We sell servers with non-volatile memory modules, and we need the backup power module that goes with them. When the mains fails, each memory module copies its contents to flash, which takes up to 90 seconds at 7.5 W. One backup unit feeds two of them, so 15 W in total, with no gap at the changeover. It must still manage the full 90 seconds after five years, and be ready for another save within 20 minutes of power returning. It charges from the server's 12 V (10.2 to 13.8 V in practice) and may take 7 W at most. The memory modules accept anything from 3.5 to 12 V on the backup line.

It goes in a spare 2.5-inch drive tray, so SFF-8201 applies: 69.85 ±0.25 mm wide, no more than 100.45 long and 15 high. The tray uses the four M3 side threads, 14.0 and 90.6 mm from the connector end and 3.0 up from the bottom face, with 3 mm of screw entry. Some customers fit long screws, so one that goes 5 mm in mustn't touch anything. Two cables come in at the connector end with six-way latching plugs; the header that takes each is 16 mm wide and 6.7 high, and plugging in can take 30 N. Air around it is 0 to 55 °C, with no fan of its own. Keep it under 160 g. A technician swaps it whole with a screwdriver. It may still be charged, so a finger or stray screw at the cable end mustn't reach the live solder joints.

We expect about 3,000 a year. It's a middle-priced product: no gold plating, but it protects people's data. We do electronics assembly and test ourselves, and buy from the usual local firms for moulding, machining, sheet metal, castings, die-cutting, plating and circuit boards.

The designer's answer:

**What the save demands**

Two outputs of 7.5 W for 90 s need 1.35 kJ. I allow up to 5 W of loss in aged cells, diodes and tracks, so the store must give 20 W × 90 s = 1.8 kJ at the end of its life. I assume 30% loss of capacitance over five years. The other hard limit is the 15 mm height.

**1. Hybrid supercapacitors, two groups of three**

Lithium-ion cells would hold enough, but I don't want their ageing and fire risk at 55 °C in a server. Ordinary double-layer capacitors are too weak: a 10 × 40 mm can holds about 15 F at 2.7 V, or 55 J, so six give 330 J.

A hybrid cell of the same size holds 180 F at up to 3.8 V. I charge to 3.64 V and stop at 2.6 V.

- One group alone would fall below the 3.5 V that the memory needs, so it would need a boost converter.
- Three in series would charge to 10.9 V, above the lowest input of 10.2 V.
- Two in series run from 7.28 to 5.2 V and feed the outputs directly. After losses, about 4 V is left at the end.

Three cells in parallel in each group give 3 × 180 / 2 = 270 F. Usable energy is 0.5 × 270 × (7.28² − 5.2²) = 3.5 kJ new and 2.45 kJ aged. Four cells would give 1.64 kJ aged, which is too little. So there are six.

**2. Cells through the board, not on it**

Cells lying on the board would stack up as 0.6 sheet + 10 cell + 1.6 board + 2.4 behind the board + 0.6 sheet = 15.2 mm, already too high without padding. The board therefore has a 42 × 64 mm cut-out and the cells lie in it. The case is then 14.2 mm high.

The cells lie across the module at 10.8 mm pitch. Six abreast lengthwise would take 64 mm of the 68 mm board and leave 2 mm strips, too narrow for a 2.9 mm screw hole. Lying across, they leave a 21 mm strip for circuits on one side and a 5 mm strip on the other.

**3. Soft pads carry the cells**

Soldered leads shouldn't carry six 6 g cans. A 2 mm silicone foam pad on each side holds them. Between the cover and the insulating film there are 12.75 mm, so a 10 mm can leaves 1.375 mm for each pad, a squeeze of 31%. A 10.5 mm can squeezes them 44%.

**4. A case of 0.6 mm steel**

Moulded walls of 1.5 mm would add 1.8 mm and bring the height to 16 mm. Folded DC01 steel fits, and 3,000 a year suits laser and press brake without a large tool. Zinc plating all over leaves every seat as an earth contact.

The base is a channel with walls 8 mm deep, and it carries everything. The cover is a tray with four walls. Its side lips meet the base's walls with a 0.4 mm seam.

**5. Threads in thin sheet**

M3 has a 0.5 mm pitch, so 0.6 mm sheet gives little more than one turn. Self-clinching M3 nuts 3 mm long give the full screw entry. They go in from outside, so the tray screw clamps the tray onto the nut's own head, and the clinch takes only tightening torque, the module's weight and the plugs' push.

The standard puts these threads 3 mm from the bottom face. The 4.25 mm clinch hole then comes within 0.88 mm of that face, where the bend takes 0.9 mm. Windows through the bends free a lug round each nut. The board is cut back to 6.4 mm from the sides there, clear of a long tray screw.

**6. One column at each fixing**

Each of the four columns is a clinched standoff, the board, a 9 mm hexagon spacer and a countersunk cover screw. Two stand in the ears beside the cable notch, close to the plugs. The spacers are tightened to 0.35 N·m, which gives about 0.35 / (0.2 × 0.0025) = 700 N. At a friction of 0.15, one ear holds 105 N against a 30 N plug.

There is no screw near the rear end. The cover's rear wall has two tabs that enter slots in the base, and flared guides in the side walls lead them in.

**7. The cable end**

The notch is 52.4 × 7 mm. The two headers span 40 mm, which leaves 6.2 mm on the outer side of each. The cover's front wall has an opening round each header with 0.5 mm clearance.

Behind the board, the 2.4 mm gap to the base would expose the solder side. The insulating film in the base has a front flap that closes this gap to 0.2 mm. The flap is 67.6 mm wide, so that it also runs behind the ears. At the film's own 62 mm it would leave 3.3 mm open at each end, enough for a small screw.

On the parts' side, the cover's front wall stops short of the ears and leaves about 9 × 9 mm open behind each spacer. A block of silicone foam, 8 × 5 mm and 9.5 mm high, fills each opening to within 0.6 mm. Cover and board squeeze it by 0.5 mm. The board's layout, which isn't in the model yet, must keep live joints out of the ears and parts off the blocks.

The cover's side lips keep their full height beside the front nuts. Cut down by 2.8 mm there, they would leave a 3.2 mm gap that lets a screw in.

**8. The circuit**

A step-down charger fills the bank. A protector chip balances the groups and limits voltage, current and temperature without the controller. Each output has its own switch, diode and fuse, and the switches stay on by default, so a controller reset doesn't end a save.

**How each piece is made**

- Base: laser-cut, folded with one stroke a wall, clinch holes drilled in a jig after folding so that they stay round and in place, plated, then fitted with hardware.
- Cover: laser-cut with corner reliefs, folded, drilled and countersunk in a jig that locates on the rear wall, plated.
- Board: four-layer FR-4, routed with 1 mm inside corners, parts on one side, reflowed. The cells are soldered last because they mustn't go through reflow.
- Insulator, pads, blocks and label: die-cut from adhesive-backed stock. The insulator's flap is folded warm.
- Bought: cells, headers, four standoffs, four side nuts, four spacers and four screws.

**Order of assembly**

1. Press the standoffs and side nuts into the plated base.
2. Stick in the insulator, then one pad on it.
3. Test the board without cells. Lay in the cells, solder them, and cover bungs, leads and tails with silicone.
4. Set the board on the standoffs and screw it down with the spacers.
5. Stick the second pad and the two blocks in the cover, enter its tabs and drive the four screws to 0.25 N·m.
6. Test charge, balance and a timed discharge, then apply the label.

**Check against the brief**

| Target | Verdict |
|---|---|
| 15 W for 90 s after five years | Not shown yet: 2.45 kJ / 20 W = 122 s from cells of the full 180 F. What they lose at 0 °C and by tolerance must come off that, and the 30% fade is to be tested |
| No gap at changeover | To be tested |
| Ready in 20 minutes | About 3 A × 90 s / 0.45 A = 600 s, or 10 minutes; 14 at worst, estimated. To be tested |
| 10.2 to 13.8 V in, 7 W at most | 6 W by design; to be tested over the range |
| 3.5 to 12 V out | About 4 V at the lowest, estimated; to be tested |
| SFF-8201 outline | Met at nominal size: 69.85 × 100 mm; 14.3 high with label, about 14.6 with the pads' bow. That the folds hold the width to ±0.25 mm is to be measured on first samples |
| Side threads, 3 mm entry | Met with the label face down in the tray, as the threads are 3.0 mm from that face; the label must say so. Nominal positions, 3 mm nuts. The clinch's hold so near the lug's edge is to be tested |
| 5 mm screw touches nothing | Met: board 6.4 mm from the side |
| 30 N plug | Clamping is enough; header joints to be tested |
| 0 to 55 °C | To be tested. A save's 5 W × 90 s = 450 J warms 135 g by about 5 °C on average. Recharging gives more heat: 6 W in, less about 3 W stored, for 600 s is 1.8 kJ. The cells' peak temperature in 55 °C air must be worked out from that and compared with their rating |
| Under 160 g | Met: 135 g |
| Swapped with a screwdriver | Met: two plugs and four tray screws |
| Solder joints out of reach at the cable end | Met for a finger and for stray screws from M2 up, if the layout keeps live joints out of the ears: the flap leaves 0.2 mm across the notch, and flap and blocks leave at most 1 mm at the ears. The widest slots left, beside the front nuts, are 1.7 mm |
| Middle price | Not costed |

**Weak spots I accept**

- The spacer's stud enters its standoff by 2.4 mm, 0.1 short of one diameter. A longer stock stud could stand out of the case.
- The pads bow the base and cover by an estimated 0.1 to 0.15 mm each.
- A thumb can press the cover's front wall onto the board, so only ground copper may lie under it.
- The seams and the 1.7 mm slots beside the side nuts are open, so the case isn't sealed.
- The cells leak slowly. A stored module needs charging once a year.

design.py (build123d, millimetres) builds the pieces and their assembly, and ends with product, the parts list, where each made piece names the folder of its shop programs. Its other words: bodies: what moves as one, the first standing still; joins: how the copies of a body hold; order: each copy with the way it comes from, and how far; set: formed after fitting; part_of: the larger machine; yearly: how many are made in a year; spec: the ratings, loads, sizes and flows of such a product; tools: tool points with their payload.

FILE: design.py
"""NVDIMM backup power module in a 2.5-inch drive case. The label faces up, y runs back from the connector end."""
from build123d import *

# Case
WIDTH, LENGTH = 69.85, 100  # SFF-8201 outline; it has the side holes only
HEIGHT = 14.2  # 15 mm drive class
SHEET, BEND_R = 0.6, 0.3
FOLD = SHEET + BEND_R
WALL_H = 8  # the base's side walls
SEAM = 0.4  # between a wall's edge and the piece that it faces
NOTCH_W, NOTCH_D, CORNER_R = 52.4, 7, 1
SIDE_Y, SIDE_DROP = (14, 90.6), 3  # SFF-8201 side holes, M3
WINDOW_L, WINDOW_W, WINDOW_H, WINDOW_R = 8, 2, 1.5, 0.5
LUG_R = SIDE_DROP
SLOT_Y, SLOT_L, SLOT_W = 96.5, 4, 0.8
SLOT_X = 32.1
TAB_X, TAB_W, TAB_R = 31.8, 2.6, 0.3
GUIDE_H, GUIDE_FLARE = 3, 0.8  # funnels in the side walls lead the cover's tabs to their slots
SLIT_PITCH, SLIT_IN = 7.5, 1.1
SLIT_W = 0.5
EAR_POSTS = [(-30, 3), (30, 3)]
EDGE_POSTS = [(-31.75, 78.3), (31.75, 66.9)]
POSTS = EAR_POSTS + EDGE_POSTS
HEAD_TURNS = [30, 0, 30, 0]

# Fasteners: standoffs and side nuts are one stock family for thin sheet (type TSO), pressed in from outside
CLINCH_D, HEAD_AF, HEAD_T, MOUTH = 4.2, 4.8, 0.2, 0.2
STANDOFF_L, CLINCH_HOLE, UNDERCUT_D = 3, 4.25, 3.7  # the sheet flows into the undercut
NUT_THREAD, NUT_PITCH = 3, 0.5
SCREW_D, SCREW_PITCH = 2.5, 0.45
SCREW_L, SCREW_HEAD, SCREW_HOLE = 4, 4, 3.2
SCREW_CONE = (SCREW_HEAD - SCREW_D) / 2
RECESS_L, RECESS_W, RECESS_D, RECESS_TAPER = 2.4, 0.6, 1, 10
SPACER_AF, SPACER_STUD, SPACER_TAP = 4, 4, 5

BOARD_W, BOARD_L, BOARD_T, BOARD_HOLE = 68, 95.5, 1.6, 2.9
NUT_GAP_L, NUT_GAP_X = 6, 28.5  # a tray screw may enter 6, twice what SFF-8201 asks
CELLS, CELL_D, CELL_L, CELL_PITCH = 6, 10, 40, 10.8  # pitch, bay and pads take cans up to 10.5 x 41.5
CAN_R, CRIMP_AT = 0.5, 2
BAY_W, BAY_L, BAY_Y, BUNG_X = 42, 64, 52.5, 13  # the cut-out that the cells lie in, their bungs at its edge
LEAD_D, LEAD_PITCH, LEAD_OUT, LEAD_R, LEAD_TAIL, LEAD_HOLE = 0.6, 5, 3, 1, 0.8, 0.9
CELL_Y = [BAY_Y + (i - (CELLS - 1) / 2) * CELL_PITCH for i in range(CELLS)]
BOARD_Z = HEIGHT - STANDOFF_L
BOARD_HOLES = [(-x, y) for x, y in POSTS]  # the board hangs with its parts downward
SPACER_L = BOARD_Z - BOARD_T - SHEET

# Cover's walls
FRONT_Y, RELIEF_W = 7.5, 1
FRONT_W, FRONT_H = NOTCH_W - 2 * RELIEF_W, SHEET + SPACER_L - SEAM
PORT_X, PORT_W, PORT_H = 12, 17, 7.2  # openings for cable headers of 16 x 6.7
REAR_Y, REAR_W = SLOT_Y + SHEET / 2, WIDTH - 2 * FOLD - RELIEF_W
LIP_L, LIP_H = REAR_Y - FOLD - RELIEF_W / 2, HEIGHT - WALL_H - SEAM

# Die-cut pieces
LABEL_W, LABEL_L, LABEL_T, LABEL_R, LABEL_AT = 44.5, 13, 0.1, 1.3, (-2.3, 80.3)
PAD_W, PAD_L, PAD_T = 20, 62, 2  # one on each side of the cells, which squeeze them by a third
BLOCK_W, BLOCK_L, BLOCK_H, BLOCK_X, BLOCK_Y = 8, 5, 9.5, 29.8, 8.2  # one behind each ear's spacer; the board squeezes it by 0.5
FILM_W, FILM_Y, FILM_L, FILM_T, FILM_CLEAR = 62, 8, 87, 0.25, 3
FLAP_H, FLAP_R = STANDOFF_L - SHEET - 0.2, 0.3  # the film's front edge, folded to the board, shuts off the solder side
FLAP_W, FLAP_L = BOARD_W - 0.4, 1.8  # wider than the film, to close the ears too; it ends ahead of the front windows
FILM_Z = HEIGHT - SHEET - FILM_T
CELL_RISE = BOARD_Z - BOARD_T - (FILM_Z + SHEET) / 2  # a cell's axis over the board: midway between the pads
PAD_AT = (CELL_L / 2 - BUNG_X, BAY_Y)

SIDES = (-1, 1)


def guide():
    """A slot with a flared mouth at the origin, running up +y."""
    with BuildSketch() as funnel:
        Rectangle(SLOT_W, GUIDE_H, align=(Align.CENTER, Align.MIN))
        Polygon((-SLOT_W / 2 - GUIDE_FLARE, 0), (SLOT_W / 2 + GUIDE_FLARE, 0), (SLOT_W / 2, GUIDE_H / 2), (-SLOT_W / 2, GUIDE_H / 2), align=None)
    return funnel.sketch


def make_base(clinched=True):
    """Outer face on z = 0, walls downward. Clinching sinks the heads into the sheet, and closes the holes on the undercuts."""
    hole_r = (UNDERCUT_D if clinched else CLINCH_HOLE) / 2
    nuts = [Plane((s * WIDTH / 2, y, -SIDE_DROP), x_dir=(0, 1, 0), z_dir=(-s, 0, 0)) for s in SIDES for y in SIDE_Y]
    with BuildPart() as base:
        with BuildSketch(Plane.XZ) as section:
            Rectangle(WIDTH, WALL_H, align=(Align.CENTER, Align.MAX))
            fillet(section.vertices().group_by(Axis.Y)[-1], FOLD)
            with Locations((0, -SHEET)):
                RectangleRounded(WIDTH - 2 * SHEET, 2 * WALL_H, BEND_R, align=(Align.CENTER, Align.MAX), mode=Mode.SUBTRACT)
        extrude(amount=-LENGTH)
        fillet(base.edges().filter_by(Axis.X).group_by(Axis.Z)[0], CORNER_R)
        extrude(Plane.YZ * Pos(SLOT_Y, -WALL_H) * guide(), WIDTH, both=True, mode=Mode.SUBTRACT)
        with BuildSketch():  # cable notch
            RectangleRounded(NOTCH_W, 2 * NOTCH_D, CORNER_R)
        extrude(amount=-SHEET, mode=Mode.SUBTRACT)
        fillet([e for e in base.edges().filter_by(Axis.Z).group_by(Axis.Y)[0] if abs(e.center().X) < NOTCH_W / 2 + CORNER_R], CORNER_R)
        with BuildPart(mode=Mode.SUBTRACT):  # windows through the bends
            with BuildSketch():
                with Locations([(s * WIDTH / 2, y) for s in SIDES for y in SIDE_Y]):
                    RectangleRounded(2 * WINDOW_W, WINDOW_L, WINDOW_R)
            extrude(amount=-WINDOW_H)
            with BuildSketch(*nuts):  # each leaves a lug round its nut; the tip, beyond the hole, follows the bend
                Circle(LUG_R)
            extrude(amount=FOLD, mode=Mode.SUBTRACT)
        with BuildSketch(*nuts):
            Circle(hole_r)
        extrude(amount=FOLD, mode=Mode.SUBTRACT)
        if clinched:
            with BuildSketch(*nuts):
                RegularPolygon(HEAD_AF / 2, 6, major_radius=False)
            extrude(amount=HEAD_T, mode=Mode.SUBTRACT)
        for side, (_, y) in zip(SIDES, EDGE_POSTS):  # relief slits keep the clinch's swell out of the rest of the bend
            with BuildSketch():
                with Locations((side * WIDTH / 2, y)), GridLocations(0, SLIT_PITCH, 1, 2):
                    SlotOverall(2 * SLIT_IN, SLIT_W)
            extrude(amount=-SLIT_IN, mode=Mode.SUBTRACT)
        with BuildSketch():  # tab slots and clinch holes
            with Locations([(s * SLOT_X, SLOT_Y) for s in SIDES]):
                SlotOverall(SLOT_L, SLOT_W)
            with Locations(POSTS):
                Circle(hole_r)
        extrude(amount=-FOLD, mode=Mode.SUBTRACT)
        if clinched:
            with BuildSketch():
                with Locations([Location(at, turn) for at, turn in zip(POSTS, HEAD_TURNS)]):
                    RegularPolygon(HEAD_AF / 2, 6, major_radius=False)
            extrude(amount=-HEAD_T, mode=Mode.SUBTRACT)
    return base.part


def cover_floor():
    """The cover's flat middle, between its four bends."""
    with BuildSketch() as floor:
        Rectangle(WIDTH - 2 * FOLD, REAR_Y - FOLD, align=(Align.CENTER, Align.MIN))
        Rectangle(NOTCH_W, 2 * (FRONT_Y + FOLD), mode=Mode.SUBTRACT)
        fillet(floor.vertices().group_by(Axis.Y)[0].sort_by(Axis.X)[1:-1], CORNER_R)
        with Locations([(s * (NOTCH_W - RELIEF_W) / 2, FRONT_Y + FOLD) for s in SIDES]):
            SlotOverall(2 * RELIEF_W, RELIEF_W, rotation=90, mode=Mode.SUBTRACT)
        with Locations([(s * (WIDTH / 2 - FOLD), REAR_Y - FOLD) for s in SIDES]):
            Circle(RELIEF_W / 2, mode=Mode.SUBTRACT)
    return floor.sketch


def front_wall():
    """Stands up to the board, with an opening for each header."""
    with BuildSketch() as wall:
        with Locations((0, FOLD)):
            Rectangle(FRONT_W, FRONT_H - FOLD, align=(Align.CENTER, Align.MIN))
        with Locations([(s * PORT_X, SHEET + SPACER_L) for s in SIDES]):
            RectangleRounded(PORT_W, 2 * PORT_H, WINDOW_R, mode=Mode.SUBTRACT)
        fillet(wall.vertices().group_by(Axis.Y)[-1], WINDOW_R)
    return wall.sketch


def rear_wall():
    """Closes the far end and seats on the base; its wings run in the funnels, and its two tabs end flush in the slots."""
    with BuildSketch() as wall:
        with Locations((0, FOLD)):
            Rectangle(REAR_W, HEIGHT - SHEET - FOLD, align=(Align.CENTER, Align.MIN))
            Rectangle(WIDTH, LIP_H + GUIDE_H - FOLD, align=(Align.CENTER, Align.MIN))
        with Locations([(s * TAB_X, HEIGHT) for s in SIDES]):
            RectangleRounded(TAB_W, TAB_W, TAB_R, align=(Align.CENTER, Align.MAX))
    return wall.sketch


def side_lip():
    """Stiffens the cover from end to end, under the base's wall."""
    with BuildSketch() as lip:
        with Locations((0, FOLD)):
            Rectangle(LIP_L, LIP_H - FOLD, align=Align.MIN)
        fillet(lip.vertices().group_by(Axis.Y)[-1], CORNER_R)
    return lip.sketch


def make_cover():
    with BuildPart() as cover:
        extrude(cover_floor(), SHEET)
        extrude(Plane.XZ.offset(-FRONT_Y) * front_wall(), -SHEET)
        extrude(Plane.XZ.offset(-REAR_Y) * rear_wall(), SHEET)
        for y, width, start in ((FRONT_Y + FOLD, FRONT_W, 180), (REAR_Y - FOLD, REAR_W, 270)):  # end bends
            with BuildSketch(Plane.YZ):
                with BuildLine():
                    CenterArc((y, FOLD), BEND_R + SHEET / 2, start, 90)
                trace(line_width=SHEET)
            extrude(amount=width / 2, both=True)
        for side, start in zip(SIDES, (180, 270)):  # side lips and their bends
            extrude(Plane.YZ.offset(side * WIDTH / 2) * side_lip(), -side * SHEET)
            with BuildSketch(Plane.XZ):
                with BuildLine():
                    CenterArc((side * (WIDTH / 2 - FOLD), FOLD), BEND_R + SHEET / 2, start, 90)
                trace(line_width=SHEET)
            extrude(amount=LIP_L, dir=(0, 1, 0))
        with Locations([Location((x, y, 0), (180, 0, 0)) for x, y in POSTS]):
            CounterSinkHole(SCREW_HOLE / 2, SCREW_HEAD / 2, SHEET, 90)
    return cover.part


def board_outline():
    with BuildSketch() as outline:
        Rectangle(BOARD_W, BOARD_L, align=(Align.CENTER, Align.MIN))
        Rectangle(NOTCH_W, 2 * NOTCH_D, mode=Mode.SUBTRACT)
        with Locations([(s * BOARD_W / 2, SIDE_Y[0]) for s in SIDES]):
            Rectangle(BOARD_W - 2 * NUT_GAP_X, NUT_GAP_L, mode=Mode.SUBTRACT)
        with Locations([(s * BOARD_W / 2, SIDE_Y[1] - NUT_GAP_L / 2) for s in SIDES]):
            Rectangle(BOARD_W - 2 * NUT_GAP_X, BOARD_L, align=(Align.CENTER, Align.MIN), mode=Mode.SUBTRACT)
        with Locations((BUNG_X, BAY_Y)):
            Rectangle(BAY_W, BAY_L, align=(Align.MAX, Align.CENTER), mode=Mode.SUBTRACT)
        fillet(outline.vertices(), CORNER_R)
    return outline.sketch


def make_board():
    with BuildPart() as board:
        extrude(board_outline(), BOARD_T)
        with Locations(BOARD_HOLES):
            Hole(BOARD_HOLE / 2)
        with Locations([(BUNG_X + LEAD_OUT, y + s * LEAD_PITCH / 2) for y in CELL_Y for s in SIDES]):
            Hole(LEAD_HOLE / 2)
    return board.part


def make_cell():
    """Can along -x from its bung, leads bent down through the board."""
    with BuildPart() as cell:
        with BuildSketch(Plane.YZ):
            Circle(CELL_D / 2)
        extrude(amount=-CELL_L)
        fillet(cell.edges().filter_by(GeomType.CIRCLE), CAN_R)
        with Locations(Plane.YZ.offset(-CRIMP_AT)):  # crimp over the bung
            Torus(CELL_D / 2, CAN_R, mode=Mode.SUBTRACT)
        for y in (-LEAD_PITCH / 2, LEAD_PITCH / 2):
            with BuildLine() as lead:
                FilletPolyline((0, y, 0), (LEAD_OUT, y, 0), (LEAD_OUT, y, -CELL_RISE - BOARD_T - LEAD_TAIL), radius=LEAD_R)
            with BuildSketch(Plane.YZ):
                with Locations((y, 0)):
                    Circle(LEAD_D / 2)
            sweep(path=lead.wire())
    return cell.part


def make_standoff(thread_d=SCREW_D):
    """Head's face on z = 0, body downward, a lead-in at each end."""
    with BuildPart() as standoff:
        with BuildSketch():
            RegularPolygon(HEAD_AF / 2, 6, major_radius=False)
        extrude(amount=-HEAD_T)
        Cylinder(UNDERCUT_D / 2, SHEET, align=(Align.CENTER, Align.CENTER, Align.MAX))
        with BuildSketch(Plane.XY.offset(-SHEET)):
            Circle(CLINCH_D / 2)
        extrude(amount=SHEET - STANDOFF_L)
        with Locations(Location(), Location((0, 0, -STANDOFF_L), (180, 0, 0))):
            CounterSinkHole(thread_d / 2, thread_d / 2 + MOUTH, counter_sink_angle=90)
    return standoff.part


def make_side_nut():
    return make_standoff(NUT_THREAD)


def make_spacer():
    """Tapped end on z = 0, stud upward."""
    with BuildPart() as spacer:
        with BuildSketch():
            RegularPolygon(SPACER_AF / 2, 6, major_radius=False, rotation=30)
        extrude(amount=SPACER_L)
        Cylinder(SCREW_D / 2, SPACER_L + SPACER_STUD, align=(Align.CENTER, Align.CENTER, Align.MIN))
        chamfer(spacer.edges().sort_by(Axis.Z)[-1], MOUTH)
        with Locations(Rot(180, 0, 0)):
            CounterSinkHole(SCREW_D / 2, SCREW_HOLE / 2, SPACER_TAP, 90)
    return spacer.part


def make_screw():
    """Head's face on z = 0, shank upward."""
    with BuildPart() as screw:
        Cone(SCREW_HEAD / 2, SCREW_D / 2, SCREW_CONE, align=(Align.CENTER, Align.CENTER, Align.MIN))
        Cylinder(SCREW_D / 2, SCREW_L, align=(Align.CENTER, Align.CENTER, Align.MIN))
        chamfer(screw.edges().sort_by(Axis.Z)[-1], MOUTH)
        with BuildSketch():  # cross recess
            Rectangle(RECESS_L, RECESS_W)
            Rectangle(RECESS_W, RECESS_L)
        extrude(amount=RECESS_D, taper=RECESS_TAPER, mode=Mode.SUBTRACT)
    return screw.part


def make_label():
    with BuildPart() as label:
        with BuildSketch():
            RectangleRounded(LABEL_W, LABEL_L, LABEL_R)
        extrude(amount=LABEL_T)
    return label.part


def make_pad():
    with BuildPart() as pad:
        with BuildSketch():
            RectangleRounded(PAD_W, PAD_L, CORNER_R)
        extrude(amount=PAD_T)
    return pad.part


def make_block():
    """Foam that shuts off the parts' side behind an ear."""
    with BuildPart() as block:
        Box(BLOCK_W, BLOCK_L, BLOCK_H, align=(Align.CENTER, Align.CENTER, Align.MIN))
    return block.part


def film_outline(front):
    """The insulator seen from above, from y = front to its rear edge."""
    with BuildSketch() as outline:
        with Locations((0, front)):
            Rectangle(FILM_W, FILM_Y + FILM_L - front, align=(Align.CENTER, Align.MIN))
        with Locations(EDGE_POSTS):
            Rectangle(2 * FILM_CLEAR, 2 * FILM_CLEAR, mode=Mode.SUBTRACT)
        fillet(outline.vertices(), CORNER_R)
    return outline.sketch


def make_insulator():
    with BuildPart() as film:
        extrude(film_outline(FILM_Y + FILM_T + FLAP_R), FILM_T)
        with BuildSketch(Plane.YZ):  # flap
            with BuildLine():
                y, z = FILM_Y + FILM_T / 2, FILM_T / 2
                FilletPolyline((FILM_Y + FLAP_L, z), (y, z), (y, FILM_T - FLAP_H), radius=FLAP_R + FILM_T / 2)
            trace(line_width=FILM_T)
        extrude(amount=FLAP_W / 2, both=True)
        fillet(film.edges().filter_by(Axis.Y).group_by(Axis.Z)[0], CORNER_R)
    return film.part


if __name__ == "__main__":
    standoff, side_nut, spacer, screw, cell, pad, block = make_standoff(), make_side_nut(), make_spacer(), make_screw(), make_cell(), make_pad(), make_block()
    on_board = Location((0, 0, BOARD_Z), (0, 180, 0))
    assembly = Compound(children=[
        Pos(0, 0, HEIGHT) * make_base(),  # Base
        *[Location((x, y, HEIGHT), turn) * standoff for (x, y), turn in zip(POSTS, HEAD_TURNS)],  # Standoff
        *[Location((s * WIDTH / 2, y, HEIGHT - SIDE_DROP), (0, 90 * s, 90)) * side_nut for s in SIDES for y in SIDE_Y],  # Side nut
        Pos(0, 0, FILM_Z) * make_insulator(),  # Insulator
        on_board * make_board(),  # Board
        *[Pos(x, y, SHEET) * spacer for x, y in POSTS],  # Spacer
        *[on_board * Pos(BUNG_X, y, BOARD_T + CELL_RISE) * cell for y in CELL_Y],  # Cell
        *[Pos(*PAD_AT, z) * pad for z in (SHEET, FILM_Z - PAD_T)],  # Pad
        *[Pos(s * BLOCK_X, BLOCK_Y, SHEET) * block for s in SIDES],  # Block
        Location() * make_cover(),  # Cover
        *[Pos(x, y) * screw for x, y in POSTS],  # Screw
        Pos(*LABEL_AT, HEIGHT) * make_label(),  # Label
    ])


def copies(name, count=4):
    return [f"{name}-{i + 1}" for i in range(count)]


def thread(male, d, pitch, z0, z1):
    return [{"male": male, "d": d, "pitch": pitch, "from": [0, 0, z0], "to": [0, 0, z1]}]


UP, DOWN = [0, 0, 1], [0, 0, -1]
CASE = {"material": "steel DC01", "finish": "#b4bcbf matt zinc"}  # plated and passivated grey, so nothing is masked and every seat is an earth contact
product = {
    "name": "NVDIMM backup power module",
    "yearly": 3000,
    "part_of": "server",
    "pieces": {
        "Base": {"folder": "base", **CASE, "set": True},
        "Cover": {"folder": "cover", **CASE},
        "Board": {"folder": "board", "material": "FR4", "finish": "green"},
        "Insulator": {"folder": "insulator", "material": "PC V0", "finish": "black plastic"},
        "Pad": {"folder": "pad", "material": "foam", "finish": "dark grey foam"},  # very soft flame-retardant silicone foam
        "Block": {"folder": "block", "material": "foam", "finish": "dark grey foam"},  # the same foam, thicker
        "Label": {"folder": "label", "material": "PET", "finish": "white plastic"},
        "Standoff": {"bought": f"self-clinching standoff for thin sheet, type TSO, M2.5 x {STANDOFF_L}", "material": "steel", "finish": "#8c8f91 zinc steel",
                     "threads": thread(False, SCREW_D, SCREW_PITCH, 0, -STANDOFF_L)},
        "Side nut": {"bought": f"self-clinching standoff for thin sheet, type TSO, M3 x {STANDOFF_L}", "material": "steel", "finish": "#8c8f91 zinc steel",
                     "threads": thread(False, NUT_THREAD, NUT_PITCH, 0, -STANDOFF_L)},
        "Spacer": {"bought": f"hexagon spacer male-female M2.5 x {SPACER_L:.0f}, stud {SPACER_STUD}, thread lock", "material": "steel", "finish": "zinc steel",
                   "threads": thread(True, SCREW_D, SCREW_PITCH, SPACER_L, SPACER_L + SPACER_STUD) + thread(False, SCREW_D, SCREW_PITCH, 0, SPACER_TAP)},
        "Screw": {"bought": f"countersunk screw M2.5 x {SCREW_L}, small head as for notebooks, cross recess, thread lock", "material": "steel", "finish": "zinc steel",
                  "threads": thread(True, SCREW_D, SCREW_PITCH, SCREW_CONE, SCREW_L)},
        "Cell": {"bought": "hybrid supercapacitor 180 F 3.8 V, 1 A, 5 A peak, 10 x 40, radial leads", "material": "aluminium", "finish": "dark blue plastic", "grams": 6},
    },
    "bodies": {"case": []},
    "joins": [
        *[[part, "Base-1", "press"] for part in copies("Standoff") + copies("Side nut")],  # clinched: hexagon and undercut hold them, not interference
        *[[cell, "Board-1", "solder"] for cell in copies("Cell", CELLS)],
        *[[cell, "Board-1", "glue"] for cell in copies("Cell", CELLS)],  # silicone at the bung; it also covers the leads and their tails
        ["Insulator-1", "Base-1", "glue"], ["Label-1", "Base-1", "glue"], ["Pad-1", "Cover-1", "glue"], ["Pad-2", "Insulator-1", "glue"],
        *[[block, "Cover-1", "glue"] for block in copies("Block", 2)],
    ],
    "order": [
        {"put": ["Base-1"]},
        {"put": copies("Standoff"), "from": UP, "travel": 10},
        {"put": copies("Side nut")[:2], "from": [-1, 0, 0], "travel": 10},
        {"put": copies("Side nut")[2:], "from": [1, 0, 0], "travel": 10},
        {"put": ["Insulator-1"], "from": DOWN, "travel": 20},
        {"put": ["Pad-2"], "from": DOWN, "travel": 20},
        {"group": "cell board", "steps": [{"put": ["Board-1"]}, {"put": copies("Cell", CELLS), "from": DOWN, "travel": 15}]},
        {"put": ["@cell board"], "from": DOWN, "travel": 20},
        {"put": copies("Spacer"), "from": DOWN, "travel": 20},  # 0.35 Nm
        {"group": "padded cover", "steps": [{"put": ["Cover-1"]}, {"put": ["Pad-1", *copies("Block", 2)], "from": UP, "travel": 20}]},
        {"put": ["@padded cover"], "from": DOWN, "travel": 20},
        {"put": copies("Screw"), "from": DOWN, "travel": 20},  # 0.25 Nm
        {"put": ["Label-1"], "from": UP, "travel": 5},
    ],
    "spec": {
        "size": [LENGTH, WIDTH, HEIGHT + LABEL_T], "grams": 135, "volts": 12, "watts": 6, "ambient": 55, "celsius": [0, 55],
        "mates": [["Base-1", "drive 2.5"]],  # outline and side threads only, no bottom threads and no drive connector
        "loads": [{"on": "Board-1", "newtons": 30, "way": [0, 1, 0], "at": [PORT_X, NOTCH_D, BOARD_Z - BOARD_T]}],  # a plug is pushed in
        "swap": {"pull": [0, 1, 0], "grip": "Base-1", "tools": True},  # away from the cables, which stay with the server, as do the tray and its screws
    },
}
